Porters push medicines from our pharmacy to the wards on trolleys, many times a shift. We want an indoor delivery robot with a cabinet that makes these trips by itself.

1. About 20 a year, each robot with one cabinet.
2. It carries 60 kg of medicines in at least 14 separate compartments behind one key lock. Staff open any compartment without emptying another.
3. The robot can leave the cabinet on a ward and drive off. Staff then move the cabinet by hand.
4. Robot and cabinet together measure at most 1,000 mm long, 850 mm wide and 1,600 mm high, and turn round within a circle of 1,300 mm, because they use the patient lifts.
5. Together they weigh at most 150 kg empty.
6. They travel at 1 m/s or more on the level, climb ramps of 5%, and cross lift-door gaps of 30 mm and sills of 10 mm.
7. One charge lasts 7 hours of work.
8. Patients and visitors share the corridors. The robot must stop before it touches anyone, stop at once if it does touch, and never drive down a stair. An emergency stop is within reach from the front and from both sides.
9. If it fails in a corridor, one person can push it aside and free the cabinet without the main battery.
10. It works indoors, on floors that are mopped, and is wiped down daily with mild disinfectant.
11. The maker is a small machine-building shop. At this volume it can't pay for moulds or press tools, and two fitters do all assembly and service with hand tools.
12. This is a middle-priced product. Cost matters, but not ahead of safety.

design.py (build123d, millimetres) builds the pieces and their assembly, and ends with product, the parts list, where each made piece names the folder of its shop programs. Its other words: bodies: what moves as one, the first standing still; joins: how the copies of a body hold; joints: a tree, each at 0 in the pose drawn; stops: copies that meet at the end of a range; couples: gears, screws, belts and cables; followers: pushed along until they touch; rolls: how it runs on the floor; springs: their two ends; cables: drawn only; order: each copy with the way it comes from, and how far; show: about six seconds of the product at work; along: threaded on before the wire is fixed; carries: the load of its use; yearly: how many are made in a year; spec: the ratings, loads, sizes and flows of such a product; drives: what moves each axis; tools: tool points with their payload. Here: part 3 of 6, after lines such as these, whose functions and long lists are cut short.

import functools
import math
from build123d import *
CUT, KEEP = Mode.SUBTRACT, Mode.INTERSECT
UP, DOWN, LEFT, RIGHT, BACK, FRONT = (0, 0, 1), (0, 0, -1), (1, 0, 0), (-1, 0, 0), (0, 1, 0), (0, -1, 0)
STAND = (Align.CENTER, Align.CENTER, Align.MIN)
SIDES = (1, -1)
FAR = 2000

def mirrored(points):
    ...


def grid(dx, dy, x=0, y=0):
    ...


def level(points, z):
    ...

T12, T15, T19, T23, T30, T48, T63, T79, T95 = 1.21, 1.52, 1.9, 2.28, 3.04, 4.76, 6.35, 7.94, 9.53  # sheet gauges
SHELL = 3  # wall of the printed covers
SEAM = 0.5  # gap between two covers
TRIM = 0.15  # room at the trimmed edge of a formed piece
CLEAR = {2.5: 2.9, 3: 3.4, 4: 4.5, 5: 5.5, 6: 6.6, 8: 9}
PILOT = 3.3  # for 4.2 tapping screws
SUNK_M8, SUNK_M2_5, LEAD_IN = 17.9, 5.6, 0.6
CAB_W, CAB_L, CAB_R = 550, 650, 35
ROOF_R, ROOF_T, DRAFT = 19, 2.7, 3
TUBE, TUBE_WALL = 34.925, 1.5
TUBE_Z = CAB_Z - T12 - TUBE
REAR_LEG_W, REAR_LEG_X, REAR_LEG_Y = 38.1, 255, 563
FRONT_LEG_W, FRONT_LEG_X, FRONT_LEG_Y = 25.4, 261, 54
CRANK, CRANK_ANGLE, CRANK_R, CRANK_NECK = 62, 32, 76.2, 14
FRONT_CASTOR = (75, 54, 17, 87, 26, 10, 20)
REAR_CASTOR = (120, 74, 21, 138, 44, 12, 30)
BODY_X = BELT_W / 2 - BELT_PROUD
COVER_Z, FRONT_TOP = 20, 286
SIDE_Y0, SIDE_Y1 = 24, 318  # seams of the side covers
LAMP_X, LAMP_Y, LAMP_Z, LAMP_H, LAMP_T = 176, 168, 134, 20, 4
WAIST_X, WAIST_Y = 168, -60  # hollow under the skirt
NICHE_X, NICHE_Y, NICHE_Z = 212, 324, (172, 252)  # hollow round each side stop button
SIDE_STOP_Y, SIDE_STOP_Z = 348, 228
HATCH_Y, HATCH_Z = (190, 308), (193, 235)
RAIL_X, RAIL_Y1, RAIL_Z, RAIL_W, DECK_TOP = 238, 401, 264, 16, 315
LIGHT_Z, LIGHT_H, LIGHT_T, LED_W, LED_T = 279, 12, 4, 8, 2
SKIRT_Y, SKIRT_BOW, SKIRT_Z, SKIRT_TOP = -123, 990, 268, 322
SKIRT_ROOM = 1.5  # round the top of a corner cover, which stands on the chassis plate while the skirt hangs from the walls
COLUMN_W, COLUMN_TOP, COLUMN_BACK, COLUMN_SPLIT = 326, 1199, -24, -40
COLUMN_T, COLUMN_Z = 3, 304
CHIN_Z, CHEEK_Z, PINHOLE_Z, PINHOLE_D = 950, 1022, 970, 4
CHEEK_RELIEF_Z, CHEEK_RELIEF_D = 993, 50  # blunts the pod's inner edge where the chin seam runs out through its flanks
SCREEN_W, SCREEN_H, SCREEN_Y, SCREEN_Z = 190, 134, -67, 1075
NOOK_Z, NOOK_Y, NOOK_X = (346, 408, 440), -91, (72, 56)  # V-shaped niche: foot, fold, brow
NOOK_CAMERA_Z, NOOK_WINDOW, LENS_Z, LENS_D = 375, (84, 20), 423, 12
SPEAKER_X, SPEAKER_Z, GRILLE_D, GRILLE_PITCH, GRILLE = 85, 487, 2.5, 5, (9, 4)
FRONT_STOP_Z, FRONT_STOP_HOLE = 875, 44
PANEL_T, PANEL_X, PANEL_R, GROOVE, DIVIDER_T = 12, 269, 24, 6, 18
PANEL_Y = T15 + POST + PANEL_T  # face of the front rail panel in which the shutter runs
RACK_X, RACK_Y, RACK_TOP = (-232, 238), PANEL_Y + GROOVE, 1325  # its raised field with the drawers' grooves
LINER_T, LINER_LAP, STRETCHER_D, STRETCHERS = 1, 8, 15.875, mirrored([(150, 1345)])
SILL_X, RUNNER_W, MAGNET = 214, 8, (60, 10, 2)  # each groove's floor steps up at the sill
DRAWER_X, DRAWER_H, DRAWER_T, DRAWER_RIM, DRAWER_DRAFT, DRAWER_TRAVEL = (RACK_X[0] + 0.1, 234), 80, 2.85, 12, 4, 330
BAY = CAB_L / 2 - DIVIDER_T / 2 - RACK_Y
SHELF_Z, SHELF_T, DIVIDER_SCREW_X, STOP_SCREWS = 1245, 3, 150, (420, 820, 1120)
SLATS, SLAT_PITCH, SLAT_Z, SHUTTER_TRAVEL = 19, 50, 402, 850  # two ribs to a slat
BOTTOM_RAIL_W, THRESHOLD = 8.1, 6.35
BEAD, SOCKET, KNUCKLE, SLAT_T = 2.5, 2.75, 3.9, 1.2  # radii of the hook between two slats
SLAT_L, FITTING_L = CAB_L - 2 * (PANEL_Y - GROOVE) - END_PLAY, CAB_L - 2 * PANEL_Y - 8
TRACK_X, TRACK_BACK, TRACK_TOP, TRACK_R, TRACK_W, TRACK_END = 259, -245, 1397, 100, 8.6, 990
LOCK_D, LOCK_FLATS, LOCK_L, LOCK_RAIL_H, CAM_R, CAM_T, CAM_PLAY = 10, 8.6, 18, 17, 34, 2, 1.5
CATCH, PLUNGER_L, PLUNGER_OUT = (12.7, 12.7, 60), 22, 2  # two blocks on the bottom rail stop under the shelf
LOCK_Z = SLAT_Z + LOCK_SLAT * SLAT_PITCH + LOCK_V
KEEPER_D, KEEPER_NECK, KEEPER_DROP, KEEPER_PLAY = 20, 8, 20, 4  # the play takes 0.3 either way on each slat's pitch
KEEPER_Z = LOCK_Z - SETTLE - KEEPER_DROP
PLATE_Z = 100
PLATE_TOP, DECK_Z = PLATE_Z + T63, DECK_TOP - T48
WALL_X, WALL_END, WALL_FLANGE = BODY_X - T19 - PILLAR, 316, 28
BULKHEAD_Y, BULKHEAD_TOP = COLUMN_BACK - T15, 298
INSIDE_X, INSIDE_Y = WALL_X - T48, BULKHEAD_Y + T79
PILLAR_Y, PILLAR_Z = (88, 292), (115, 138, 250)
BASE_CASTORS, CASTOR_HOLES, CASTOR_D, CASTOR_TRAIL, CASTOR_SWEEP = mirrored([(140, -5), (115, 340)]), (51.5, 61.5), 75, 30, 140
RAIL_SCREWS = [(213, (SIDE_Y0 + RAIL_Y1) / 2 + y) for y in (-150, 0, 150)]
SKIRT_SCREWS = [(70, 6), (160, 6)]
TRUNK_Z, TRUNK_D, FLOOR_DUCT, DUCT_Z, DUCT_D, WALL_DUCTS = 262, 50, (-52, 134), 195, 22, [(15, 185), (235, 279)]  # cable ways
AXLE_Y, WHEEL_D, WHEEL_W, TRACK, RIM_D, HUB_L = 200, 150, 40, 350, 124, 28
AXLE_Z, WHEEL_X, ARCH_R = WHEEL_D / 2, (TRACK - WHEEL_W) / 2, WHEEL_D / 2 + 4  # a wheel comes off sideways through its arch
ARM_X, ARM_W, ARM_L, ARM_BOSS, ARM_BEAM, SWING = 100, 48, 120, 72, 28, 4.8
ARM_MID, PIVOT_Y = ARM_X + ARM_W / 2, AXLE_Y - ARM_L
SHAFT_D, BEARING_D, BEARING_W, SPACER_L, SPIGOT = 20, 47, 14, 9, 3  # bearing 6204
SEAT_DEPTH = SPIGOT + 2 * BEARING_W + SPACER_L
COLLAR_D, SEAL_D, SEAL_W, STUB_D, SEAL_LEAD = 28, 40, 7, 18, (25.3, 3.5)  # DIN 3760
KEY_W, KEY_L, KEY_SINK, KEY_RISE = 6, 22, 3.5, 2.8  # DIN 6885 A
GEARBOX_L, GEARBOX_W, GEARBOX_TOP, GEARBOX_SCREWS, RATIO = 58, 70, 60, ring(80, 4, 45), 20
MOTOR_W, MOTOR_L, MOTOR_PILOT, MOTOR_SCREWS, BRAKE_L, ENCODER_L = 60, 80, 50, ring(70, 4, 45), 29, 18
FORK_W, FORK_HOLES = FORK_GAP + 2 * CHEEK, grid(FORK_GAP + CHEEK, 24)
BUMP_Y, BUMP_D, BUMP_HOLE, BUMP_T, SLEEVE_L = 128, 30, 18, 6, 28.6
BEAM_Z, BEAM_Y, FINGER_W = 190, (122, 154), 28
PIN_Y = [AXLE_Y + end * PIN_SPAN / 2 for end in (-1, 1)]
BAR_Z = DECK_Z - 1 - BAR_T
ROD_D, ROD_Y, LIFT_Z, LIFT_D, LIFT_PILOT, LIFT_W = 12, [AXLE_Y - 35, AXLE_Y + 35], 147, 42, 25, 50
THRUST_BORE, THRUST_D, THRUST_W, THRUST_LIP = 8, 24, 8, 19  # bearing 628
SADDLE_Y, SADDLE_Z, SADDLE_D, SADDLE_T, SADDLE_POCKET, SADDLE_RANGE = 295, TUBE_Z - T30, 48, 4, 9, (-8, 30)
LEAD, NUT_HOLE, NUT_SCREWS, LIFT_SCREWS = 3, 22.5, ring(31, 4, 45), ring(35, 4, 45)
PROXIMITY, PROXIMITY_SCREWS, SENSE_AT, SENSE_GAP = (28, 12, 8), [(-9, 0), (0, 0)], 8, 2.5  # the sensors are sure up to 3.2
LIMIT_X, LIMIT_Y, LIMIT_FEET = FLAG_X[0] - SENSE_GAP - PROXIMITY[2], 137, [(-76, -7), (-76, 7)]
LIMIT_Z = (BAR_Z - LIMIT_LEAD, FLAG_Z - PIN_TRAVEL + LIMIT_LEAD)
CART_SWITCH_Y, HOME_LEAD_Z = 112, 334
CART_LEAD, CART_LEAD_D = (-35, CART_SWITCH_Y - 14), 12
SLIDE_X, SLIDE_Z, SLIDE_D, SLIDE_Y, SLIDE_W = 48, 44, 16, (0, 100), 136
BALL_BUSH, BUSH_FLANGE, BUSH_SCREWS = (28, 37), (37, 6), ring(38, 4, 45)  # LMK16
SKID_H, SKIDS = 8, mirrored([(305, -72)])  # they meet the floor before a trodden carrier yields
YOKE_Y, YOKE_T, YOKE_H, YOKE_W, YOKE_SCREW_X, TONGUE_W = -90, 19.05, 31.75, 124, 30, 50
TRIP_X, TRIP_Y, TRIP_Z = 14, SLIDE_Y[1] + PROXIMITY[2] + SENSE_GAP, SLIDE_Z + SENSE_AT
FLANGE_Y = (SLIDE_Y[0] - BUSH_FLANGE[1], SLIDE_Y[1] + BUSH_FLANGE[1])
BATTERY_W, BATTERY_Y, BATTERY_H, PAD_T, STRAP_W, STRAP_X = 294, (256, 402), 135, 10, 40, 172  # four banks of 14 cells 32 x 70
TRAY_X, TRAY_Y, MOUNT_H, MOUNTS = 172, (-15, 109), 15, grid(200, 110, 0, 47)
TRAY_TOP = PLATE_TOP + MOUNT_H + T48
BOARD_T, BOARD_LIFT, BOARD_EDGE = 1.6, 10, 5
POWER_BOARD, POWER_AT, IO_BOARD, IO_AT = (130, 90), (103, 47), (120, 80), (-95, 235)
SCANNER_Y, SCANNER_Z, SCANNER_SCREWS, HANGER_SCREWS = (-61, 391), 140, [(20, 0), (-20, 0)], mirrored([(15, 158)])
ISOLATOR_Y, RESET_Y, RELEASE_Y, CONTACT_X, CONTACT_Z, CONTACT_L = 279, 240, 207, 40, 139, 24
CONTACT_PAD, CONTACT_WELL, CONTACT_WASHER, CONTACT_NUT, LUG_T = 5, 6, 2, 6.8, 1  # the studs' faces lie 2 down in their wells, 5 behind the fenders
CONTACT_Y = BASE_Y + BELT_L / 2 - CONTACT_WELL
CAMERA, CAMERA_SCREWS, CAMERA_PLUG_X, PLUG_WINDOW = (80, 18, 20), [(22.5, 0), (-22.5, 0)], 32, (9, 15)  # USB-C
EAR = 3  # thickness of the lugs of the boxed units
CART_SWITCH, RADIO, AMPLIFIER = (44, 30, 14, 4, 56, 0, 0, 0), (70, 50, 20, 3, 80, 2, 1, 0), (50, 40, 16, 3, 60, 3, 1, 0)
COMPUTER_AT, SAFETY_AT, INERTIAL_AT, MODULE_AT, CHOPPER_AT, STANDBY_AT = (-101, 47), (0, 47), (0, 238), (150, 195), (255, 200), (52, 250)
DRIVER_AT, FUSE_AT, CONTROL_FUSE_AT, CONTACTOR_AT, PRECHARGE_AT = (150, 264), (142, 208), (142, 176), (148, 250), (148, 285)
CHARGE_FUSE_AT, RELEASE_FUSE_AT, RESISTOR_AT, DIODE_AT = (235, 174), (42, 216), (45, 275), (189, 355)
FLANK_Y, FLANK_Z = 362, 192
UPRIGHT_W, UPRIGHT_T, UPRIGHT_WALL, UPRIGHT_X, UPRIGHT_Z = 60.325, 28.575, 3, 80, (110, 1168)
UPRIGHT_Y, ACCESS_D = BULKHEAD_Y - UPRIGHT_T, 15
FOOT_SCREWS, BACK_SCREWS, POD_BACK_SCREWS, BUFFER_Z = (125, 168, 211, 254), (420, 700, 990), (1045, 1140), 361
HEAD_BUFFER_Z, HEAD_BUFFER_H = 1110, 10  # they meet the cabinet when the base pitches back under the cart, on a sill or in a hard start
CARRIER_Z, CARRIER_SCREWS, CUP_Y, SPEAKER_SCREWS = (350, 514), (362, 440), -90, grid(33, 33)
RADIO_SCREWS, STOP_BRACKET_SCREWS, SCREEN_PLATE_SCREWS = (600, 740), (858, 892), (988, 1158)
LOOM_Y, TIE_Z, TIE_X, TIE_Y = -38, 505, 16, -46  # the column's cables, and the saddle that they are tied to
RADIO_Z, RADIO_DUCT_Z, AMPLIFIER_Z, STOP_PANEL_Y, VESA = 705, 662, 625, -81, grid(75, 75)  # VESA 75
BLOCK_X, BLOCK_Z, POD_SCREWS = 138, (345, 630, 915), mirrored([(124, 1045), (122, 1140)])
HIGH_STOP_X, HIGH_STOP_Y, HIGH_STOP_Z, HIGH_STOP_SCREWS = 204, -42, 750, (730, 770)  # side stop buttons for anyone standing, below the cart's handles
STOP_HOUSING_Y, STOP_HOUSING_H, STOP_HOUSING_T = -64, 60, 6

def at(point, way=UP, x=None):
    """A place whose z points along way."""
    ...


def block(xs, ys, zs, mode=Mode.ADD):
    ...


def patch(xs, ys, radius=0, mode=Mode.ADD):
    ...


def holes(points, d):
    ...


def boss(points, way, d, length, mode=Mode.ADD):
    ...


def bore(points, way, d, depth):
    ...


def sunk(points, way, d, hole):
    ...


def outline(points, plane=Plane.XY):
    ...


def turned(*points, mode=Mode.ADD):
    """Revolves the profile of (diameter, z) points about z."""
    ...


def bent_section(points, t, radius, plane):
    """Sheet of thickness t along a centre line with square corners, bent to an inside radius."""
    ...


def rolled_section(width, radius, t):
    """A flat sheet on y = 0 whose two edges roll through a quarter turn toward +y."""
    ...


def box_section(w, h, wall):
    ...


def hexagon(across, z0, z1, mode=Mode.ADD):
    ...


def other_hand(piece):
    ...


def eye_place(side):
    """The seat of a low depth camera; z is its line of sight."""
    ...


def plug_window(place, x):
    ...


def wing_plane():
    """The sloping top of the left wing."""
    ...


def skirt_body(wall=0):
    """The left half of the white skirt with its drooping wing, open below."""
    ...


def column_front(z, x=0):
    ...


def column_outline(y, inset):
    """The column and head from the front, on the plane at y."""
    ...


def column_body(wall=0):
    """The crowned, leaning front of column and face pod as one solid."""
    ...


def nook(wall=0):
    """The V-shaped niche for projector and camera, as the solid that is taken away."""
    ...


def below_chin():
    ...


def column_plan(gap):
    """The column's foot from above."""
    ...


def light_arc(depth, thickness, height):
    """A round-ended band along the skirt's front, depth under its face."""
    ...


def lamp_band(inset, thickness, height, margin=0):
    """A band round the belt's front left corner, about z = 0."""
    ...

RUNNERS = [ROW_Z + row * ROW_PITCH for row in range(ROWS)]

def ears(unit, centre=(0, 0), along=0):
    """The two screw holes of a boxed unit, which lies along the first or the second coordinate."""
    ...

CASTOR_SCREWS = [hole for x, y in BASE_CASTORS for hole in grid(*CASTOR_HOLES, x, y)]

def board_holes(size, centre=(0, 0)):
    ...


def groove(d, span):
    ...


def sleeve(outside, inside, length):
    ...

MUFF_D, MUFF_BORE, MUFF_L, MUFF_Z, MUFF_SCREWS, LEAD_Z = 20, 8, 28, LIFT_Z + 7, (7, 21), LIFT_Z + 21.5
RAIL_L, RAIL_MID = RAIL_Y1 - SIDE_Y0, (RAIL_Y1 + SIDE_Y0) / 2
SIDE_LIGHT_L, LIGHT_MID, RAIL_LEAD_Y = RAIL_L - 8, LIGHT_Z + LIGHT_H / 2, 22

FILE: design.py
def make_light_rail():
    """The deck's white edge; its outer face is x = 0."""
    with BuildPart() as rail:
        with BuildSketch(Plane.XZ) as section:
            Polygon((-RAIL_W, RAIL_Z), (-3, RAIL_Z), (0, RAIL_Z + 8), (0, DECK_TOP - 16), (-7, DECK_TOP), (-RAIL_W, DECK_TOP), align=None)
            fillet(section.vertices().filter_by_position(Axis.X, -8, 1), 3)
        extrude(amount=RAIL_L / 2, both=True)
        block((-RAIL_W, -LIGHT_T - LED_T - SHELL), (SHELL - RAIL_L / 2, RAIL_L / 2 - SHELL), (RAIL_Z + SHELL, DECK_Z - 14), CUT)
        for x, y in RAIL_SCREWS:
            block((x - RAIL_X - 6, -RAIL_W), (y - RAIL_MID - 7, y - RAIL_MID + 7), (DECK_Z - 12, DECK_Z))
            bore([(x - RAIL_X, y - RAIL_MID, DECK_Z)], DOWN, PILOT, 12)
        for width, depth in ((LIGHT_H, LIGHT_T), (LED_W, LIGHT_T + LED_T)):
            with BuildSketch(Plane.YZ):
                with Locations((0, LIGHT_MID)):
                    SlotCenterToCenter(SIDE_LIGHT_L - LIGHT_H, width + 0.6)
            extrude(amount=-depth, mode=CUT)
        bore([(0, end * RAIL_LEAD_Y, LIGHT_MID) for end in SIDES], RIGHT, 7, RAIL_W)
    return rail.part


def slot_strip(length, width, thickness):
    with BuildPart() as strip:
        with BuildSketch():
            SlotOverall(length, width)
        extrude(amount=thickness)
    return strip.part


def make_side_diffuser():
    return slot_strip(SIDE_LIGHT_L, LIGHT_H, LIGHT_T)


def make_front_diffuser():
    return light_arc(0, LIGHT_T, LIGHT_H)


def make_lamp_lens():
    return lamp_band(0, LAMP_T, LAMP_H)


FRONT_LIGHT_PLACE = Pos(0, SKIRT_Y + SKIRT_BOW, LIGHT_MID)


@functools.cache
def make_left_skirt():  # two halves that fit the printer
    with BuildPart() as room:
        add(skirt_body(SHELL))
        extrude(Pos(0, 0, COLUMN_Z - SHELL) * column_plan(SEAM + SHELL), 40, dir=UP, mode=CUT)
        add(FRONT_LIGHT_PLACE * light_arc(1, LIGHT_T + LED_T + 2, LIGHT_H + 2 * SHELL), mode=CUT)
        bore(level(SKIRT_SCREWS, DECK_TOP), UP, 16, 10)
        block((-10, SHELL), (-FAR, WAIST_Y - 12), (FRONT_TOP + 6, FAR), CUT)  # flange for bonding the halves
    with BuildPart() as skirt:
        add(skirt_body())
        add(room.part, mode=CUT)
        extrude(Pos(0, 0, COLUMN_Z - TRIM) * column_plan(SEAM), 40, dir=UP, mode=CUT)  # the column's seat
        block((-1, UPRIGHT_X + UPRIGHT_W / 2 + 2), (UPRIGHT_Y - 12, BULKHEAD_Y + SEAM), (0, FAR), CUT)
        block((-1, BODY_X + SKIRT_ROOM), (SIDE_Y0 - 6, FAR), (0, FRONT_TOP + SKIRT_ROOM), CUT)
        block((-1, WALL_X + 1), (SIDE_Y0 - 6, FAR), (0, DECK_TOP + SEAM), CUT)
        add(FRONT_LIGHT_PLACE * light_arc(-1, LIGHT_T + 1, LIGHT_H + 0.6), mode=CUT)
        add(FRONT_LIGHT_PLACE * light_arc(-1, LIGHT_T + LED_T + 1, LED_W + 0.6), mode=CUT)
        bore([(20, SKIRT_Y, LIGHT_MID)], BACK, 7, 14)
        bore(level(SKIRT_SCREWS, DECK_TOP), UP, CLEAR[4], 10)
        with BuildSketch(wing_plane()):  # slit in the wing
            with Locations((42, 16)):
                SlotOverall(56, 4, rotation=-8)
        extrude(amount=SHELL + 1, both=True, mode=CUT)
    return skirt.part


def make_right_skirt():
    return other_hand(make_left_skirt())


# ---------------------------------------------------------------- column

FRONT_PILOTS = CARRIER_SCREWS + RADIO_SCREWS + STOP_BRACKET_SCREWS + SCREEN_PLATE_SCREWS


def make_upright():
    """Its back is y = 0; the foot screws clamp the back wall through holes in the front one."""
    foot_z, top = UPRIGHT_Z
    with BuildPart() as upright:
        extrude(Pos(0, -UPRIGHT_T / 2) * box_section(UPRIGHT_W, UPRIGHT_T, UPRIGHT_WALL), top - foot_z)
        for y, way, heights, d in upright_holes():
            bore([(0, y, z - foot_z) for z in heights], way, d, UPRIGHT_WALL)
    return upright.part


def upright_holes():
    return [(0, FRONT, FOOT_SCREWS, CLEAR[8]), (0, FRONT, BACK_SCREWS + HIGH_STOP_SCREWS + POD_BACK_SCREWS, PILOT), (0, FRONT, (BUFFER_Z, HEAD_BUFFER_Z), 6),
            (-UPRIGHT_T, BACK, FOOT_SCREWS, ACCESS_D), (-UPRIGHT_T, BACK, FRONT_PILOTS, PILOT)]


def grille_holes():
    return [(side * SPEAKER_X + (i - (GRILLE[0] - 1) / 2) * GRILLE_PITCH, SPEAKER_Z + (j - (GRILLE[1] - 1) / 2) * GRILLE_PITCH) for side in SIDES for j in range(GRILLE[1]) for i in range(GRILLE[0])]


@functools.cache
def column_form(wall=0):
    """The column's body with its niche; at the wall's thickness it is the forming tool."""
    with BuildPart() as form:
        add(column_body(wall))
        add(nook(wall), mode=CUT)
    return form.part


def make_column_shell():
    with BuildPart() as shell:
        add(column_form())
        extrude(Pos(0, COLUMN_SPLIT) * below_chin(), 200, dir=FRONT, mode=KEEP)
        add(column_form(COLUMN_T), mode=CUT)
        block((-FAR, FAR), (COLUMN_SPLIT - 7, FAR), (HIGH_STOP_Z - 3.5, HIGH_STOP_Z + 3.5), CUT)  # notches for the side stop buttons' leads
        with BuildSketch(Plane.XZ):
            with Locations((0, NOOK_CAMERA_Z)):
                SlotOverall(*NOOK_WINDOW)
            for points, d in (([(0, LENS_Z)], LENS_D), ([(0, FRONT_STOP_Z)], FRONT_STOP_HOLE), (grille_holes(), GRILLE_D)):
                with Locations(*points):
                    Circle(d / 2)
        extrude(amount=200, mode=CUT)
    return shell.part


def make_shell_block():
    """Bonded inside the shell's flank; takes a screw through the rear panel."""
    flank, reach, lean = COLUMN_W / 2 - COLUMN_T - BLOCK_X, COLUMN_SPLIT - BULKHEAD_Y, math.tan(math.radians(DRAFT))
    with BuildPart() as lug:
        extrude(outline([(-7, 0), (-7, reach - 12), (flank - 12 * lean, reach - 12), (flank, reach), (8, 0)]), 12, both=True)
        bore([(0, 0, 0)], FRONT, PILOT, 16)
    return lug.part


def make_rear_panel():
    with BuildPart() as panel:
        extrude(rolled_section(COLUMN_W, COLUMN_BACK - COLUMN_SPLIT - TRIM, T15), CHEEK_Z - COLUMN_Z)
        bore(mirrored([(UPRIGHT_X, 0, z - COLUMN_Z) for z in BACK_SCREWS + HIGH_STOP_SCREWS] + [(BLOCK_X, 0, z - COLUMN_Z) for z in BLOCK_Z]), BACK, CLEAR[4], T15)
        bore(mirrored([(UPRIGHT_X, 0, BUFFER_Z - COLUMN_Z)]), BACK, CLEAR[6], T15)
        bore([(x, 0, z) for x, z in ears(CART_SWITCH, (0, BUFFER_Z - COLUMN_Z))], BACK, CLEAR[4], T15)
        bore([(0, 0, HOME_LEAD_Z - COLUMN_Z)], BACK, CART_LEAD_D, T15)
    return panel.part


def make_face_pod():
    posts = [(x, BULKHEAD_Y, z) for x, z in POD_SCREWS]
    with BuildPart() as inside:
        block((-SCREEN_W / 2 - 9, SCREEN_W / 2 + 9), (-200, SCREEN_Y - 0.3), (SCREEN_Z - SCREEN_H / 2 - 11, SCREEN_Z + SCREEN_H / 2 + 9))
        boss(posts, FRONT, 11, 100)
        add(column_body(SHELL / 2), mode=KEEP)
    with BuildPart() as pod:
        add(column_body())
        block((-FAR, FAR), (-FAR, COLUMN_SPLIT), (CHIN_Z - 10, FAR), KEEP)
        add(column_body(SHELL), mode=CUT)
        extrude(Pos(0, 0, SEAM) * below_chin(), 200, dir=FRONT, mode=CUT)
        bore([(-COLUMN_W, COLUMN_SPLIT, CHEEK_RELIEF_Z)], LEFT, CHEEK_RELIEF_D, 2 * COLUMN_W)
        add(inside.part)
        with BuildSketch(Plane.XZ.offset(-SCREEN_Y)):
            with Locations((0, SCREEN_Z)):
                RectangleRounded(SCREEN_W, SCREEN_H, 2)
        with BuildSketch(Plane.XZ.offset(25 - SCREEN_Y)):
            with Locations((0, SCREEN_Z - 2)):
                RectangleRounded(SCREEN_W + 14, SCREEN_H + 14, 4)
        loft(mode=CUT)
        bore(posts, FRONT, PILOT, 14)
        bore([(0, COLUMN_SPLIT, PINHOLE_Z)], FRONT, PINHOLE_D, 100)
    return pod.part


def pod_back_body(wall):
    back = BULKHEAD_Y + SHELL - wall
    with BuildPart() as body:
        extrude(column_outline(back, wall), 40, dir=FRONT)
        fillet(body.edges().group_by(Axis.Y)[-1].sort_by(Axis.Z)[1:], COLUMN_BACK - COLUMN_SPLIT - wall)
    return body.part


def make_pod_back():
    with BuildPart() as back:
        add(pod_back_body(0))
        block((-FAR, FAR), (COLUMN_SPLIT + SEAM, FAR), (CHEEK_Z + SEAM, FAR), KEEP)
        add(pod_back_body(SHELL), mode=CUT)
        bore([(x, BULKHEAD_Y, z) for x, z in POD_SCREWS + mirrored([(UPRIGHT_X, z) for z in POD_BACK_SCREWS])], BACK, CLEAR[4], SHELL)
        bore(mirrored([(UPRIGHT_X, BULKHEAD_Y, HEAD_BUFFER_Z)]), BACK, CLEAR[6], SHELL)
    return back.part


def nook_place(z, lip, depth):
    """A place depth behind the niche's face at height z; its z looks out through that face."""
    along = Vector(0, column_front(lip) - NOOK_Y, lip - NOOK_Z[1])
    along = along / along.Z
    return at(Vector(0, NOOK_Y, NOOK_Z[1]) + along * (z - NOOK_Z[1]), tuple(Vector(0, -1, along.Y).normalized())) * Pos(0, 0, -depth)


NOOK_CAMERA = nook_place(NOOK_CAMERA_Z + 0.5, NOOK_Z[0], CAMERA[2] + 0.5)
PROJECTOR_PLACE, PROJECTOR_D, PROJECTOR_SCREWS = nook_place(LENS_Z, NOOK_Z[2], 18), 28, [(20, 0), (-20, 0)]
SPEAKER_PLACES = [at((side * SPEAKER_X, CUP_Y, SPEAKER_Z), FRONT) for side in SIDES]


def make_sensor_carrier():
    """Holds camera, projector and both speakers behind the column's niche."""
    with BuildPart() as carrier:
        with BuildSketch(Plane.XZ.offset(-UPRIGHT_Y)):
            patch((-110, 110), CARRIER_Z, 6)
            holes(mirrored([(UPRIGHT_X, z) for z in CARRIER_SCREWS]), CLEAR[4])
        extrude(amount=SHELL)
        seats = [(NOOK_CAMERA, 86, 24), (PROJECTOR_PLACE, 52, 36), *[(place, 44, 44) for place in SPEAKER_PLACES]]
        for place, wide, high in seats:
            with Locations(place):
                block((-wide / 2, wide / 2), (-high / 2, high / 2), (-60, 0))
        block((-FAR, FAR), (UPRIGHT_Y, FAR), (0, FAR), CUT)
        block((-TIE_X, TIE_X), (UPRIGHT_Y, LOOM_Y - 2), (TIE_Z - 7, TIE_Z + 7))
        block((-TIE_X, TIE_X), (TIE_Y - 4, TIE_Y), (TIE_Z - 3, TIE_Z + 3), CUT)
        with Locations(NOOK_CAMERA):
            block((-40, 40), (-9, 9), (-80, -SHELL), CUT)
            bore(level(CAMERA_SCREWS, 0), DOWN, CLEAR[3], SHELL)
        plug_window(NOOK_CAMERA, -CAMERA_PLUG_X)
        with Locations(PROJECTOR_PLACE):
            bore([(0, 0, 0)], DOWN, PROJECTOR_D + 0.6, 80)
            bore(level(PROJECTOR_SCREWS, 0), DOWN, 2.3, 10)
        with Locations(*SPEAKER_PLACES):
            bore([(0, 0, 0)], DOWN, 37, UPRIGHT_Y - CUP_Y - SHELL)
            bore(level(SPEAKER_SCREWS, 0), DOWN, 2.3, 10)
            bore([(0, 0, -13)], BACK, 7, 30)
    return carrier.part


def column_plate(t, rows, openings):
    """A flat plate across the two uprights; its y is the height."""
    with BuildPart() as plate:
        with BuildSketch():
            patch((-UPRIGHT_X - 15, UPRIGHT_X + 15), (rows[0] - 10, rows[1] + 10), 5)
            holes(mirrored([(UPRIGHT_X, z) for z in rows]), CLEAR[4])
            for points, d in openings:
                holes(points, d)
        extrude(amount=t)
    return plate.part


def make_radio_plate():
    return column_plate(T30, RADIO_SCREWS, [(ears(RADIO, (0, RADIO_Z)) + ears(AMPLIFIER, (0, AMPLIFIER_Z)), 3), ([(0, RADIO_DUCT_Z)], DUCT_D)])


def make_screen_plate():
    return column_plate(T19, SCREEN_PLATE_SCREWS, [([(x, SCREEN_Z + z) for x, z in VESA], CLEAR[4]), ([(0, SCREEN_Z)], TRUNK_D)])


def make_stop_bracket():
    crown = STOP_PANEL_Y - UPRIGHT_Y + T19 / 2
    leg = [(UPRIGHT_X + 12, -T19 / 2), (45, -T19 / 2), (45, crown)]
    with BuildPart() as bracket:
        extrude(bent_section([*leg, *[(-x, y) for x, y in leg[::-1]]], T19, 2, Plane.XY), 27, both=True)
        bore([(0, 0, 0)], FRONT, 22.3, 40)  # 22 mm panel hole
        bore(mirrored([(UPRIGHT_X, 0, z - FRONT_STOP_Z) for z in STOP_BRACKET_SCREWS]), FRONT, 5.2, T19)
    return bracket.part


def make_stop_housing():
    """Carries a stop button beside the column, whose flank is too narrow for one. Turned over, it serves the other side."""
    end, back, high = UPRIGHT_X - 12, COLUMN_BACK + STOP_HOUSING_T, STOP_HOUSING_H / 2
    with BuildPart() as housing:
        with BuildSketch(Plane.YZ.offset(end)):
            patch((STOP_HOUSING_Y, back), (-high, high), 5)
        extrude(amount=HIGH_STOP_X - end)
        fillet(housing.edges().group_by(Axis.X)[-1], 2)
        with BuildSketch():  # the column
            patch((-FAR, COLUMN_W / 2 + SEAM), (-FAR, COLUMN_BACK), 15)
        extrude(amount=STOP_HOUSING_H, both=True, mode=CUT)
        block((0, HIGH_STOP_X - SHELL), (STOP_HOUSING_Y + SHELL, COLUMN_BACK), (SHELL - high, high - SHELL), CUT)
        bore([(HIGH_STOP_X, HIGH_STOP_Y, 0)], RIGHT, 22.3, SHELL)  # 22 mm panel hole
        bore([(UPRIGHT_X, back, z - HIGH_STOP_Z) for z in HIGH_STOP_SCREWS], FRONT, CLEAR[4], STOP_HOUSING_T)
    return housing.part


# ---------------------------------------------------------------- bought parts

# Head diameter, head height and key, by standard and thread
HEADS = {"ISO4762": {3: (5.5, 3, 2.5), 4: (7, 4, 3), 5: (8.5, 5, 4), 6: (10, 6, 5), 8: (13, 8, 6)},
         "ISO7380": {3: (5.7, 1.65, 2), 4: (7.6, 2.2, 2.5), 5: (9.5, 2.75, 3), 6: (10.5, 3.3, 4), 8: (14, 4.4, 5)},
         "ISO4017": {6: (10, 4, 0)}, "ISO10642": {2.5: (SUNK_M2_5, 1.55, 1.5), 8: (SUNK_M8, 4.96, 5)}, "ISO4026": {4: (4, 0, 2)}, "TAPPING": {2.9: (5.5, 2.4, 0), 4.2: (8, 3.5, 0)}}

@functools.cache
def make_screw(name):
    standard, size = name.split()
    d, length = map(float, size.lstrip("M").split("x"))
    head, high, key = HEADS[standard][d]
    tip = [(0, -length), (0.2 * d, -length), (d, 0.8 * d - length)] if standard == "TAPPING" else [(0, -length), (0.78 * d, -length), (d, 0.11 * d - length)]
    crown = {"ISO4762": [(d, 0), (head, 0), (head, 0.9 * high), (0.9 * head, high)],
             "ISO7380": [(d, 0), (head, 0), (head, 0.15 * high), (0.9 * head, 0.4 * high), (0.72 * head, 0.75 * high), (0.48 * head, high)],
             "TAPPING": [(d, 0), (head, 0), (head, 0.58 * high), (0.65 * head, high)],
             "ISO10642": [(d, -high), (head, 0)], "ISO4026": [(d, 0)], "ISO4017": [(d, 0)]}[standard]
    top = crown[-1][1]
    with BuildPart() as screw:
        turned(*tip, *crown, (0, top))
        if standard == "ISO4017":
            hexagon(head, 0, high)
        elif key:
            hexagon(key, top - 0.55 * (high or d), top, CUT)
        else:
            with Locations(Pos(0, 0, top), Pos(0, 0, top) * Rot(0, 0, 90)):
                Box(0.5 * head, 0.2 * d, high, mode=CUT)
    return screw.part


def make_nut(d, across, height):
    with BuildPart() as nut:
        hexagon(across, 0, height)
        bore([(0, 0, 0)], UP, d, height)
    return nut.part


def make_standoff(d, across, length):
    with BuildPart() as pillar:
        hexagon(across, 0, length)
        boss([(0, 0, 0)], DOWN, d, 6)
        bore([(0, 0, length)], DOWN, d, 2 * d + 1)
    return pillar.part


def make_bush(d, length):
    with BuildPart() as bush:
        turned((d + 0.04, 1), (d + 8, 1), (d + 8, 0), (d + 2, 0), (d + 2, 1.8 - length), (d + 1.2, 1 - length), (d + 0.04, 1 - length))
    return bush.part


def make_clip():
    with BuildPart() as clip:
        add(sleeve(18.5, 9, 1.1))
        block((0, 10), (-3.8, 3.8), (0, 2), CUT)
    return clip.part


def make_lip_seal(shaft, outside, width):
    with BuildPart() as seal:
        turned((outside, 0), (outside, width), (shaft + 1, width), (shaft, width / 2), (shaft + 1, width / 4), (shaft + 2.5, width / 4), (shaft + 2.5, 0.75 * width), (outside - 2, 0.75 * width), (outside - 2, 0))
    return seal.part


def make_tyre():
    with BuildPart() as tyre:
        add(sleeve(WHEEL_D, RIM_D + 0.1, WHEEL_W))  # bonded to the rim with retaining compound
        fillet(tyre.edges().filter_by(GeomType.CIRCLE).group_by(SortBy.RADIUS)[-1], 5)
    return tyre.part


MOTOR_AXIS = (-GEARBOX_L / 2 - 1, 0)
MOTOR_HOLES = [(x + MOTOR_AXIS[0], y, GEARBOX_TOP) for x, y in MOTOR_SCREWS]


def make_gearbox():
    """x is the output's axis, with the mounting face on x = 0; the motor stands on top."""
    half = GEARBOX_W / 2
    with BuildPart() as case:
        with BuildSketch(Plane.YZ):
            patch((-half, half), (-half, half + 5), 6)
            holes(GEARBOX_SCREWS, CLEAR[6])
        extrude(amount=-GEARBOX_L)
        with BuildSketch(Plane.XY.offset(half + 5)):
            with Locations(MOTOR_AXIS):
                RectangleRounded(MOTOR_W, MOTOR_W, 4)
        extrude(amount=GEARBOX_TOP - half - 5)
        boss([(0, 0, 0)], LEFT, BEARING_D - 0.05, SPIGOT)
        bore([(0, 0, 0)], LEFT, 40, SPIGOT)
        bore([(0, 0, 0)], RIGHT, 28.1, GEARBOX_L)
        bore([(*MOTOR_AXIS, 0)], UP, 14.1, GEARBOX_TOP)
        bore([(*MOTOR_AXIS, GEARBOX_TOP)], DOWN, MOTOR_PILOT, 3.2)
        bore(MOTOR_HOLES, DOWN, 4, 12)
    return case.part


def make_gearbox_output():
    with BuildPart() as output:
        turned((STUB_D, SPIGOT), (28, SPIGOT), (28, -GEARBOX_L - 1), (STUB_D, -GEARBOX_L - 1))
        block((0, STUB_D / 2 + KEY_RISE), (-KEY_W / 2, KEY_W / 2), (-FAR, FAR), CUT)
    return output.part


def make_wheel_motor():
    with BuildPart() as motor:
        with BuildSketch():
            RectangleRounded(MOTOR_W, MOTOR_W, 4)
            holes(MOTOR_SCREWS, CLEAR[4])
        extrude(amount=8)
        with BuildSketch(Plane.XY.offset(8)) as stack:
            Rectangle(MOTOR_W, MOTOR_W)
            chamfer(stack.vertices(), 17)
        extrude(amount=MOTOR_L - 8)
        boss([(0, 0, 0)], DOWN, MOTOR_PILOT - 0.04, 3)
        bore([(0, 0, -3)], UP, 14.1, 20)
        bore([(0, 0, 14)], UP, 31, 52)
        bore([(0, 0, 0)], UP, 8.1, MOTOR_L)
    return motor.part


def make_motor_rotor():
    pinion, top = 14.2 - GEARBOX_TOP, MOTOR_L + BRAKE_L + 12
    with BuildPart() as rotor:
        turned((0, pinion), (9, pinion), (14, pinion + 10), (14, 14.2), (30, 14.2), (30, 65.8), (8, 65.8), (8, top), (0, top))
    return rotor.part


def make_motor_brake():
    with BuildPart() as brake:
        turned((8.2, 0), (56, 0), (56, 3), (48, 3), (48, 8), (56, 8), (56, BRAKE_L), (8.2, BRAKE_L))
    return brake.part


def make_motor_encoder():
    with BuildPart() as encoder:
        turned((8.2, 0), (44, 0), (44, ENCODER_L - 2), (40, ENCODER_L), (0, ENCODER_L), (0, 13), (8.2, 13))
    return encoder.part


def make_lift_motor():
    with BuildPart() as motor:
        turned((8.1, 2.5), (LIFT_PILOT, 2.5), (LIFT_PILOT, 0), (LIFT_D, 0), (LIFT_D, -113), (LIFT_D - 4, -115), (0, -115), (0, -12), (8.1, -12))
        groove(LIFT_D - 2, (-42, -40))
        bore(level(LIFT_SCREWS, 0), DOWN, 4, 8)
    return motor.part


def make_lift_motor_shaft():
    with BuildPart() as shaft:
        turned((0, -11.9), (7.98, -11.9), (7.98, 19.5), (7, 20), (0, 20))
        block((3, 5), (-5, 5), (5, 20), CUT)
    return shaft.part


def make_jaw_coupling():
    """Passes torque only: its spider leaves the lead screw free lengthwise. A set screw bears on the flat of each shaft."""
    with BuildPart() as coupling:
        add(sleeve(MUFF_D, MUFF_BORE, MUFF_L))
        groove(MUFF_D - 2, (MUFF_L / 2 - 1, MUFF_L / 2 + 1))
        bore([(0, 0, z) for z in MUFF_SCREWS], LEFT, 4, MUFF_D)
    return coupling.part


JOURNAL_Z = DECK_TOP - LEAD_Z
LEAD_L = JOURNAL_Z + THRUST_W + 6


def make_lead_screw():
    with BuildPart() as screw:
        turned((0, 0), (7, 0), (7.98, 0.5), (7.98, 13.5), (12, 13.5), (12, JOURNAL_Z), (THRUST_BORE, JOURNAL_Z), (THRUST_BORE, LEAD_L - 0.6), (THRUST_BORE - 1.2, LEAD_L), (0, LEAD_L))
        block((3, 5), (-5, 5), (0, 12), CUT)
    return screw.part


def make_lead_nut():
    with BuildPart() as nut:
        turned((12.1, -5), (40, -5), (40, 0), (22, 0), (22, 15), (12.1, 15))
        bore(level(NUT_SCREWS, 0), DOWN, CLEAR[4], 5)
    return nut.part


SLIDE_L = TRIP_Y - YOKE_Y - YOKE_T


def make_bumper_rod():
    with BuildPart() as rod:
        Cylinder(SLIDE_D / 2 - 0.01, SLIDE_L, align=STAND)
        chamfer(rod.edges().filter_by(GeomType.CIRCLE), 0.5)
        bore([(0, 0, 0)], UP, 8, 16)
        bore([(0, 0, SLIDE_L)], DOWN, 8, 16)
    return rod.part


def make_ball_bush():
    with BuildPart() as bush:
        with BuildSketch():
            RectangleRounded(BUSH_FLANGE[0], BUSH_FLANGE[0], 5)
            holes(BUSH_SCREWS, CLEAR[4])
        extrude(amount=BUSH_FLANGE[1])
        boss([(0, 0, 0)], UP, *BALL_BUSH)
        bore([(0, 0, 0)], UP, SLIDE_D + 0.02, BALL_BUSH[1])
    return bush.part


def make_skid():
    with BuildPart() as skid:
        turned((0, -SKID_H), (10, -SKID_H), (25, -2), (25, 0), (6, 0), (6, 4.5), (0, 4.5))
    return skid.part


def make_magnet():
    with BuildPart() as magnet:
        Box(*MAGNET, align=STAND)
    return magnet.part


def make_plunger_body():
    with BuildPart() as body:
        turned((0, -PLUNGER_L), (8, -PLUNGER_L), (8, 0), (5.05, 0), (5.05, -10), (0, -10))
    return body.part


def make_plunger_glide():
    with BuildPart() as glide:
        turned((0, -8), (5, -8), (5, PLUNGER_OUT - 0.4), (4.2, PLUNGER_OUT), (0, PLUNGER_OUT))
    return glide.part


def make_castor_plate():
    with BuildPart() as plate:
        with BuildSketch():
            RectangleRounded(67, 77, 6)
            holes(grid(*CASTOR_HOLES), CLEAR[6])
        extrude(amount=-2.5)
        turned((0, -2.5), (46, -2.5), (46, -6.9), (10, -6.9), (10, -14.1), (16, -14.1), (14, -16), (0, -16))  # upper race and king pin
    return plate.part


def make_castor_fork():
    axle = (CASTOR_TRAIL, CASTOR_D / 2 - PLATE_Z)
    with BuildPart() as fork:
        with BuildSketch(Plane.YZ):
            Polygon((-20, -11), (axle[0] - 8, axle[1] - 6), (axle[0] + 9, axle[1] + 4), (22, -11), align=None)
            with Locations(axle):
                Circle(10.5)
        extrude(amount=18.5, both=True)
        block((-16, 16), (-FAR, FAR), (-FAR, -14), CUT)
        boss([(0, 0, -7)], DOWN, 50, 7)
        bore([(0, 0, 0)], DOWN, 10.1, 15)
        boss([(-20, *axle)], LEFT, 8, 40)
    return fork.part


def make_castor_wheel():
    with BuildPart() as wheel:
        Cylinder(CASTOR_D / 2, 25)
        fillet(wheel.edges().filter_by(GeomType.CIRCLE), 4)
        Cylinder(10, 31.6)
        Cylinder(4.05, 40, mode=CUT)
    return wheel.part


def make_twin_stem(castor):
    stem, neck = castor[5:]
    with BuildPart() as mount:
        turned((0, 15), (stem - 2, 15), (stem, 14), (stem, -36), (0, -36))
        hexagon(0.85 * neck, -4, 0)
    return mount.part


def make_twin_body(castor, pedal=False):
    wheel, width, tread, height, trail, stem, neck = castor
    core, axle = width - 2 * tread - 0.6, (trail, wheel / 2 - height)
    with BuildPart() as body:
        boss([(-core / 2, *axle)], LEFT, wheel - 6, core)
        boss([(0, 0, -4.1)], DOWN, min(neck, core) - 0.4, -axle[1] - 4)
        if pedal:
            with BuildSketch(Plane.YZ):
                with Locations((trail + wheel / 2 - 2, axle[1] + 6)):
                    SlotOverall(26, 7, rotation=-10)
            extrude(amount=core / 2 - 2, both=True)
        bore([(0, 0, 0)], DOWN, stem + 0.1, 36.1)
        bore([(-core / 2, *axle)], LEFT, 8.1, core)
    return body.part


def make_twin_wheels(castor):
    wheel, width, tread = castor[:3]
    with BuildPart() as pair:
        Cylinder(wheel / 2, width)
        Cylinder(wheel, width - 2 * tread, mode=CUT)
        fillet(pair.edges().filter_by(GeomType.CIRCLE), 3)
        for side in SIDES:  # the hub cap lies in from the tread
            bore([(0, 0, side * width / 2)], (0, 0, -side), wheel - 14, 1.5)
        Cylinder(4, width - 10)
    return pair.part


def make_lock_barrel():
    with BuildPart() as barrel:
        turned((7.1, 2.5), (13, 2.5), (15, 1.5), (15, 0), (LOCK_D, 0), (LOCK_D, 0.1 - LOCK_L), (7.1, 0.1 - LOCK_L))
        for side in SIDES:
            block((-FAR, FAR), (side * LOCK_FLATS / 2, side * FAR), (-FAR, 0), CUT)
    return barrel.part


PLUG_END = 0.1 - LOCK_L - CAM_T


def make_lock_plug():
    with BuildPart() as plug:
        turned((0, 2.5), (7, 2.5), (7, -LOCK_L), (0, -LOCK_L))
        block((-2.4, 2.4), (-2.4, 2.4), (PLUG_END, -LOCK_L))
        block((-0.6, 0.6), (-2.5, 2.5), (-6, 3), CUT)  # keyway
        bore([(0, 0, PLUG_END)], UP, 3, 8)
    return plug.part


def make_lock_cam():
    with BuildPart() as cam:
        with BuildSketch() as plan:
            Circle(CAM_R)
            Polygon((0, 3), (-2 * CAM_R, -2 * CAM_R), (CAM_R, -2 * CAM_R), align=None, mode=KEEP)
            Circle(LOCK_D / 2 + 1)
            SlotArc(Edge.make_circle(KEEPER_DROP, start_angle=270, end_angle=340), KEEPER_NECK + 2 * KEEPER_PLAY, mode=CUT)
            fillet([v for v in plan.vertices() if v.X > 0 and v.Y < -KEEPER_NECK], 2.8)  # lead-in
            Rectangle(4.85, 4.85, mode=CUT)
        extrude(amount=-CAM_T)
    return cam.part


def make_stop_body():
    with BuildPart() as body:
        turned((16.1, 10), (27, 10), (29, 8), (29, 0), (22, 0), (22, -13), (19, -13), (19, -33), (0, -33), (0, -4), (16.1, -4))
    return body.part


def make_stop_head(d):
    with BuildPart() as head:
        boss([(0, 0, 15)], UP, d, 16)
        fillet(head.edges().group_by(Axis.Z)[-1], 6)
        boss([(0, 0, 0)], UP, 16, 15)
    return head.part


def make_reset_button():
    with BuildPart() as button:
        turned((0, 4), (17, 4), (17, 2.5), (24, 2.5), (26, 0), (22, 0), (22, -14), (19, -14), (19, -28), (0, -28))
    return button.part


def make_release_switch():
    with BuildPart() as switch:
        add(make_reset_button())
        block((-2.5, 2.5), (-8, 8), (4, 18))
    return switch.part


def make_flank_sensor():
    with BuildPart() as sensor:
        turned((0, 1), (16, 1), (16, 1.5), (24, 1.5), (26, 0), (22, 0), (22, -14), (19, -14), (19, -28), (0, -28))
    return sensor.part


def make_isolator():
    with BuildPart() as switch:
        block((-21, 21), (-21, 21), (-36, 0))
        fillet(switch.edges().filter_by(Axis.Z), 4)
        boss([(0, 0, 0)], UP, 22, 11)
        block((-3, 3), (-9, 9), (11, 26))
    return switch.part


def sockets(unit):
    length, width, count, rows = unit[0], unit[1], unit[5], unit[6]
    return [(0.8 * length / count * (k - (count - 1) / 2), 0.3 * width * side) for side in SIDES[:rows] for k in range(count)]


def make_boxed_unit(unit):
    """A cased unit with a screw lug at each end, sockets on top and cooling fins beside them."""
    length, width, height, screw, span, count, rows, fins = unit
    with BuildPart() as case:
        with BuildSketch():
            RectangleRounded(span + 2.5 * screw, min(width, 24), 2)
            holes(ears(unit), CLEAR[screw])
        extrude(amount=EAR)
        with BuildSketch():
            RectangleRounded(length, width, 2.5)
        extrude(amount=height)
        if rows:
            with Locations(*level(sockets(unit), height)):
                Box(0.6 * length / count, 0.2 * width, 8, mode=CUT)
        if fins:
            with Locations((0, 0.2 * width * (rows - 2), height)), GridLocations(0.9 * length / fins, 0, fins, 1):
                Box(0.5 * length / fins, 0.7 * width / rows, 0.4 * height, mode=CUT)
    return case.part


def make_battery():
    with BuildPart() as pack:
        Box(BATTERY_W, BATTERY_Y[1] - BATTERY_Y[0], BATTERY_H, align=STAND)
        fillet(pack.edges(), 4)
        block((95, 132), (-62, -40), (BATTERY_H, BATTERY_H + 16))  # 50 A socket
        block((95, 120), (40, 58), (BATTERY_H, BATTERY_H + 12))  # charging socket
        block((-130, -112), (-66, -56), (BATTERY_H, BATTERY_H + 10))  # CAN socket
    return pack.part


def make_rubber_mount():
    with BuildPart() as mount:
        turned((0, -8), (4, -8), (4, 0), (15, 0), (15, MOUNT_H), (4, MOUNT_H), (4, MOUNT_H - 6), (0, MOUNT_H - 6))
    return mount.part


def make_buffer(height):
    with BuildPart() as buffer:
        turned((0, -10), (6, -10), (6, 0), (25, 0), (21, height), (0, height))
    return buffer.part


def make_grommet(hole, panel):
    flange = hole + (5 if hole > 16 else 2)
    with BuildPart() as grommet:
        turned((hole - 4, -2), (flange - 2, -2), (flange, 0), (hole, 0), (hole, panel), (flange, panel), (flange - 2, panel + 2), (hole - 4, panel + 2))
    return grommet.part


def make_cable_tie():
    with BuildPart() as tie:
        with BuildSketch():
            patch((-TIE_X - 1.2, TIE_X + 1.2), (TIE_Y - 1.2, LOOM_Y + 3.2), 1.2)
            patch((TIE_X, TIE_X + 6), (LOOM_Y - 4, LOOM_Y + 2))
            patch((-TIE_X, TIE_X), (TIE_Y, LOOM_Y + 2), mode=CUT)
        extrude(amount=2.4, both=True)
    return tie.part


def make_charging_contact():
    with BuildPart() as contact:
        turned((0, -CONTACT_L), (8, -CONTACT_L), (8, 0), (25, 0), (25, 2), (21, 4), (0, 4))
    return contact.part


def make_ring_lug():
    """Clamped between two nuts, so that no plastic bears its contact pressure."""
    with BuildPart() as lug:
        with BuildSketch():
            Circle(7.5)
            patch((-2.5, 2.5), (0, 12))
            holes([(0, 0)], 8.4)
        extrude(amount=LUG_T)
        boss([(0, 10, 2.9)], BACK, 5.6, 10)
    return lug.part


def make_scanner():
    with BuildPart() as scanner:
        with BuildSketch():
            RectangleRounded(50, 50, 5)
        extrude(amount=35)
        turned((0, 35), (46, 35), (42, 62), (0, 62))
        bore(level(SCANNER_SCREWS, 0), UP, 3, 7)
    return scanner.part


def make_scanner_cap():
    with BuildPart() as cap:
        boss([(0, 0, 62)], UP, 42, 8)
        fillet(cap.edges().group_by(Axis.Z)[-1], 3)
    return cap.part


def make_depth_camera():
    with BuildPart() as camera:
        add(slot_strip(*CAMERA))
        bore([(x, 0, CAMERA[2]) for x in (-26, 0, 26)], DOWN, 9, 1)
        bore(level(CAMERA_SCREWS, 0), UP, 3, 7)
    return camera.part


def make_projector():
    with BuildPart() as projector:
        add(slot_strip(50, 24, 2))
        turned((0, -34), (PROJECTOR_D, -34), (PROJECTOR_D, 6), (16, 8), (16, 14.5), (0, 14.5))
        bore(level(PROJECTOR_SCREWS, 0), UP, 3.2, 2)
    return projector.part


def make_speaker():
    with BuildPart() as speaker:
        with BuildSketch():
            RectangleRounded(40, 40, 3)
            holes(SPEAKER_SCREWS, 3.2)
        extrude(amount=2)
        turned((0, 0), (36, 0), (26, -8), (30, -8), (30, -18), (0, -18))
        sunk([(0, 0, 2)], DOWN, 33, 22)
    return speaker.part


SCREEN_T = UPRIGHT_Y - T19 - SCREEN_Y


def make_touchscreen():
    with BuildPart() as screen:
        with BuildSketch():
            RectangleRounded(SCREEN_W + 18, SCREEN_H + 16, 4)
        extrude(amount=SCREEN_T)
        bore(level(VESA, 0), UP, 4, 8)
    return screen.part


def make_proximity_switch():
    with BuildPart() as switch:
        with BuildSketch():
            RectangleRounded(*PROXIMITY[:2], 1)
            holes(PROXIMITY_SCREWS, CLEAR[3])
        extrude(amount=PROXIMITY[2])
    return switch.part


# ---------------------------------------------------------------- places


def spots(points, way=UP, x=None):
    return [at(point, way, x) for point in points]


def flanks(points, out=1):
    """Places on the left and then on the right that look outward, or inward."""
    return [at((side * x, y, z), (side * out, 0, 0)) for side in SIDES for x, y, z in points]


def facing(points, y, way):
    return spots([(x, y, z) for x, z in points], way)


def within(frames, places):
    return [frame * place for frame in frames for place in places]


def lugs(frames, unit):
    return within(frames, spots(level(ears(unit), EAR)))


def paired(x, y, z):
    """A place on the left, and its twin turned half round on the right."""
    return [Pos(side * x, y, z) * Rot(0, 0, 90 - 90 * side) for side in SIDES]


def flipped(x, y, z):
    """A place on the left, and its twin turned over on the right."""
    return [Pos(side * x, y, z) * Rot(0, 90 - 90 * side, 0) for side in SIDES]


def lifts(*heights):
    return [Pos(0, 0, z) for z in heights]


def under(z):
    return [at((0, 0, z), DOWN)]


AXLES, GEARBOXES, PIVOTS = flanks([(ARM_X, AXLE_Y, AXLE_Z)]), paired(ARM_X, AXLE_Y, AXLE_Z), paired(ARM_MID, PIVOT_Y, AXLE_Z)
MOTORS, HUBS = within(GEARBOXES, [Pos(*MOTOR_AXIS, GEARBOX_TOP)]), within(AXLES, lifts(WHEEL_X - ARM_X))
BEARINGS, PIVOT_PINS = within(AXLES, lifts(SEAT_DEPTH - BEARING_W, SPIGOT)), within(PIVOTS, [at((FORK_W / 2, 0, 0), LEFT)])
END_WASHERS = within(AXLES, under(-GEARBOX_L - 1) + lifts(WHEEL_X - ARM_X + HUB_L))
STRUTS, BUMPS = spots(mirrored([(ARM_MID, AXLE_Y, 0)])), spots(mirrored([(ARM_MID, BUMP_Y, 0)]))
CASTORS = spots(level(BASE_CASTORS, PLATE_Z))
CASTOR_AXLES = within(CASTORS, [at((0, CASTOR_TRAIL, CASTOR_D / 2 - PLATE_Z), LEFT)])
PINS, RODS = [Pos(0, y) for y in PIN_Y], [Pos(0, y) for y in ROD_Y]
LEAD_NUTS, SADDLE_PLACE = spots([(0, AXLE_Y, z) for z in (BAR_Z, BEAM_Z)]), Pos(0, SADDLE_Y, SADDLE_Z)
SLIDES = spots(mirrored([(SLIDE_X, 0, SLIDE_Z)]), BACK)
BALL_BUSHES = within(SLIDES, lifts(FLANGE_Y[0]) + under(FLANGE_Y[1]))
TRIPS = spots(mirrored([(TRIP_X, SLIDE_Y[1], TRIP_Z)]), BACK, DOWN)
LIMITS = spots([(LIMIT_X, LIMIT_Y, z) for z in LIMIT_Z], LEFT)
PANEL_FACE, RADIO_FACE, SWITCH_Z = UPRIGHT_Y - T19, UPRIGHT_Y - T30, sum(HATCH_Z) / 2
COMPUTER_PLACE, SAFETY_PLACE, INERTIAL_PLACE = Pos(*COMPUTER_AT, TRAY_TOP), at((*SAFETY_AT, TRAY_TOP), UP, BACK), Pos(*INERTIAL_AT, PLATE_TOP)
FUSES = spots([(WALL_X, *spot) for spot in (FUSE_AT, CONTROL_FUSE_AT, CHARGE_FUSE_AT)], LEFT) + [at((WALL_X, *RELEASE_FUSE_AT), LEFT, UP)]  # behind the service door
FUSE_PLACE, CONTROL_FUSE_PLACE, CHARGE_FUSE_PLACE, RELEASE_FUSE_PLACE = FUSES
RESISTOR_PLACE, DIODE_PLACE = at((INSIDE_X, *RESISTOR_AT), RIGHT), at((*DIODE_AT, PLATE_TOP), UP, BACK)
CONTACTOR_PLACE, PRECHARGE_PLACE = facing([CONTACTOR_AT, PRECHARGE_AT], INSIDE_Y, BACK)
MODULE_PLACE, CHOPPER_PLACE, STANDBY_PLACE = *spots([(-INSIDE_X, *MODULE_AT), (-INSIDE_X, *CHOPPER_AT)], LEFT), at((-INSIDE_X, *STANDBY_AT), LEFT, UP)
RADIO_PLACE, AMPLIFIER_PLACE, SCREEN_PLACE = spots([(0, RADIO_FACE, RADIO_Z), (0, RADIO_FACE, AMPLIFIER_Z), (0, PANEL_FACE, SCREEN_Z)], FRONT)
DRIVERS = [at((side * INSIDE_X, *DRIVER_AT), (-side, 0, 0), (0, -side, 0)) for side in SIDES]
CART_SWITCH_PLACE, HOME_PLACE, FLANK_SENSORS = at((0, CART_SWITCH_Y, DECK_TOP), UP, BACK), at((0, COLUMN_BACK, BUFFER_Z), BACK), flanks([(NICHE_X, FLANK_Y, FLANK_Z)])
SCANNERS, EYES = spots([(0, SCANNER_Y[0], SCANNER_Z), (0, SCANNER_Y[1], PLATE_Z)], DOWN), [eye_place(side) for side in SIDES]
FRONT_STOP, SIDE_STOPS = at((0, STOP_PANEL_Y, FRONT_STOP_Z), FRONT), flanks([(NICHE_X, SIDE_STOP_Y, SIDE_STOP_Z)])
HIGH_STOPS = flanks([(HIGH_STOP_X, HIGH_STOP_Y, HIGH_STOP_Z)])
PANEL_NUTS = [*within(SIDE_STOPS, under(-SHELL)), *within([FRONT_STOP], under(-T19)), at((WALL_X, ISOLATOR_Y, SWITCH_Z), LEFT),
              *spots([(INSIDE_X, y, SWITCH_Z) for y in (RESET_Y, RELEASE_Y)], RIGHT), *within(FLANK_SENSORS + HIGH_STOPS, under(-SHELL))]
CONTACTS, RAILS = spots(mirrored([(CONTACT_X, CONTACT_Y, CONTACT_Z)]), BACK), paired(RAIL_X, RAIL_MID, 0)
RING_LUGS = within(CONTACTS, under(-CONTACT_PAD - CONTACT_WASHER - CONTACT_NUT))
RING_LUGS[0] *= Rot(0, 0, -90)  # the live core runs along the inside of the belt
PILLARS = spots([(WALL_X, y, z) for y in PILLAR_Y for z in PILLAR_Z], LEFT) + spots([(-WALL_X, y, z) for y in PILLAR_Y for z in PILLAR_Z[::2]], RIGHT)
POWER_PLACE, IO_PLACE = Pos(*POWER_AT, TRAY_TOP + BOARD_LIFT), at((IO_AT[0], INSIDE_Y + BOARD_LIFT, IO_AT[1]), BACK, RIGHT)
BOARD_POSTS = spots(level(board_holes(POWER_BOARD, POWER_AT), TRAY_TOP)) + facing(board_holes(IO_BOARD, IO_AT), INSIDE_Y, BACK)

MID_Y, TUBE_MID = CAB_L / 2, TUBE_Z + TUBE / 2
ENDS = [Pos(), Pos(0, CAB_L) * Rot(0, 0, 180)]
FRONT_FEET = spots(mirrored([(FRONT_LEG_X + CRANK, FRONT_LEG_Y, FRONT_CASTOR[3])]))
REAR_FEET = spots(mirrored([(REAR_LEG_X, REAR_LEG_Y, REAR_CASTOR[3])]))
FRONT_AXLES, REAR_AXLES = (within(feet, [at((0, size[4], size[0] / 2 - size[3]), LEFT)]) for feet, size in ((FRONT_FEET, FRONT_CASTOR), (REAR_FEET, REAR_CASTOR)))
DRAWERS = [Pos(sum(DRAWER_X) / 2, y, z + DRAWER_T) for z in RUNNERS for y in (RACK_Y + BAY / 2, CAB_L - RACK_Y - BAY / 2)]
CURTAIN = spots([(TRACK_X, MID_Y, SLAT_Z + k * SLAT_PITCH) for k in range(SLATS)], FRONT)
TOP_SLAT_TILT = round(math.degrees((SLAT_Z + (SLATS - 0.5) * SLAT_PITCH - TRACK_TOP) / TRACK_R + 1), 1)  # it lies in the track's bend
CURTAIN[-1] *= Rot(0, 0, TOP_SLAT_TILT)
END_LOCKS = within(CURTAIN[::2], lifts(SLAT_L / 2) + under(-SLAT_L / 2))
LOCK = at((TRACK_X + KNUCKLE, MID_Y, LOCK_Z), LEFT)
CATCHES = within([Pos(TRACK_X - (BOTTOM_RAIL_W + CATCH[0]) / 2, MID_Y, SHELF_Z - SHUTTER_TRAVEL - CATCH[1] / 2)], [at((0, end * (MID_Y - PANEL_Y - PLUNGER_OUT), 0), (0, end, 0)) for end in SIDES])
KEEPER = at((RACK_X[1], MID_Y, KEEPER_Z), LEFT)
STRETCHER_ENDS, STRETCHER_WASHER = within(ENDS, facing(STRETCHERS, PANEL_Y - PANEL_T, FRONT)), (18, 6.4, 1.6)

# The machine screws of drives, coupling, bumper and castors, and the castors' stems, are set with medium thread-locker
FIXINGS = {
    "Castor screw": ("ISO7380 M6x10", spots(level(CASTOR_SCREWS, PLATE_Z - 2.5), DOWN)),
    "Gearbox screw": ("ISO4762 M6x70", within(AXLES, spots(level(GEARBOX_SCREWS, -GEARBOX_L), DOWN))),
    "Motor screw": ("ISO4762 M4x16", within(MOTORS, spots(level(MOTOR_SCREWS, 8)))),
    "Shaft bolt": ("ISO4762 M8x16", within(END_WASHERS, lifts(T30))),
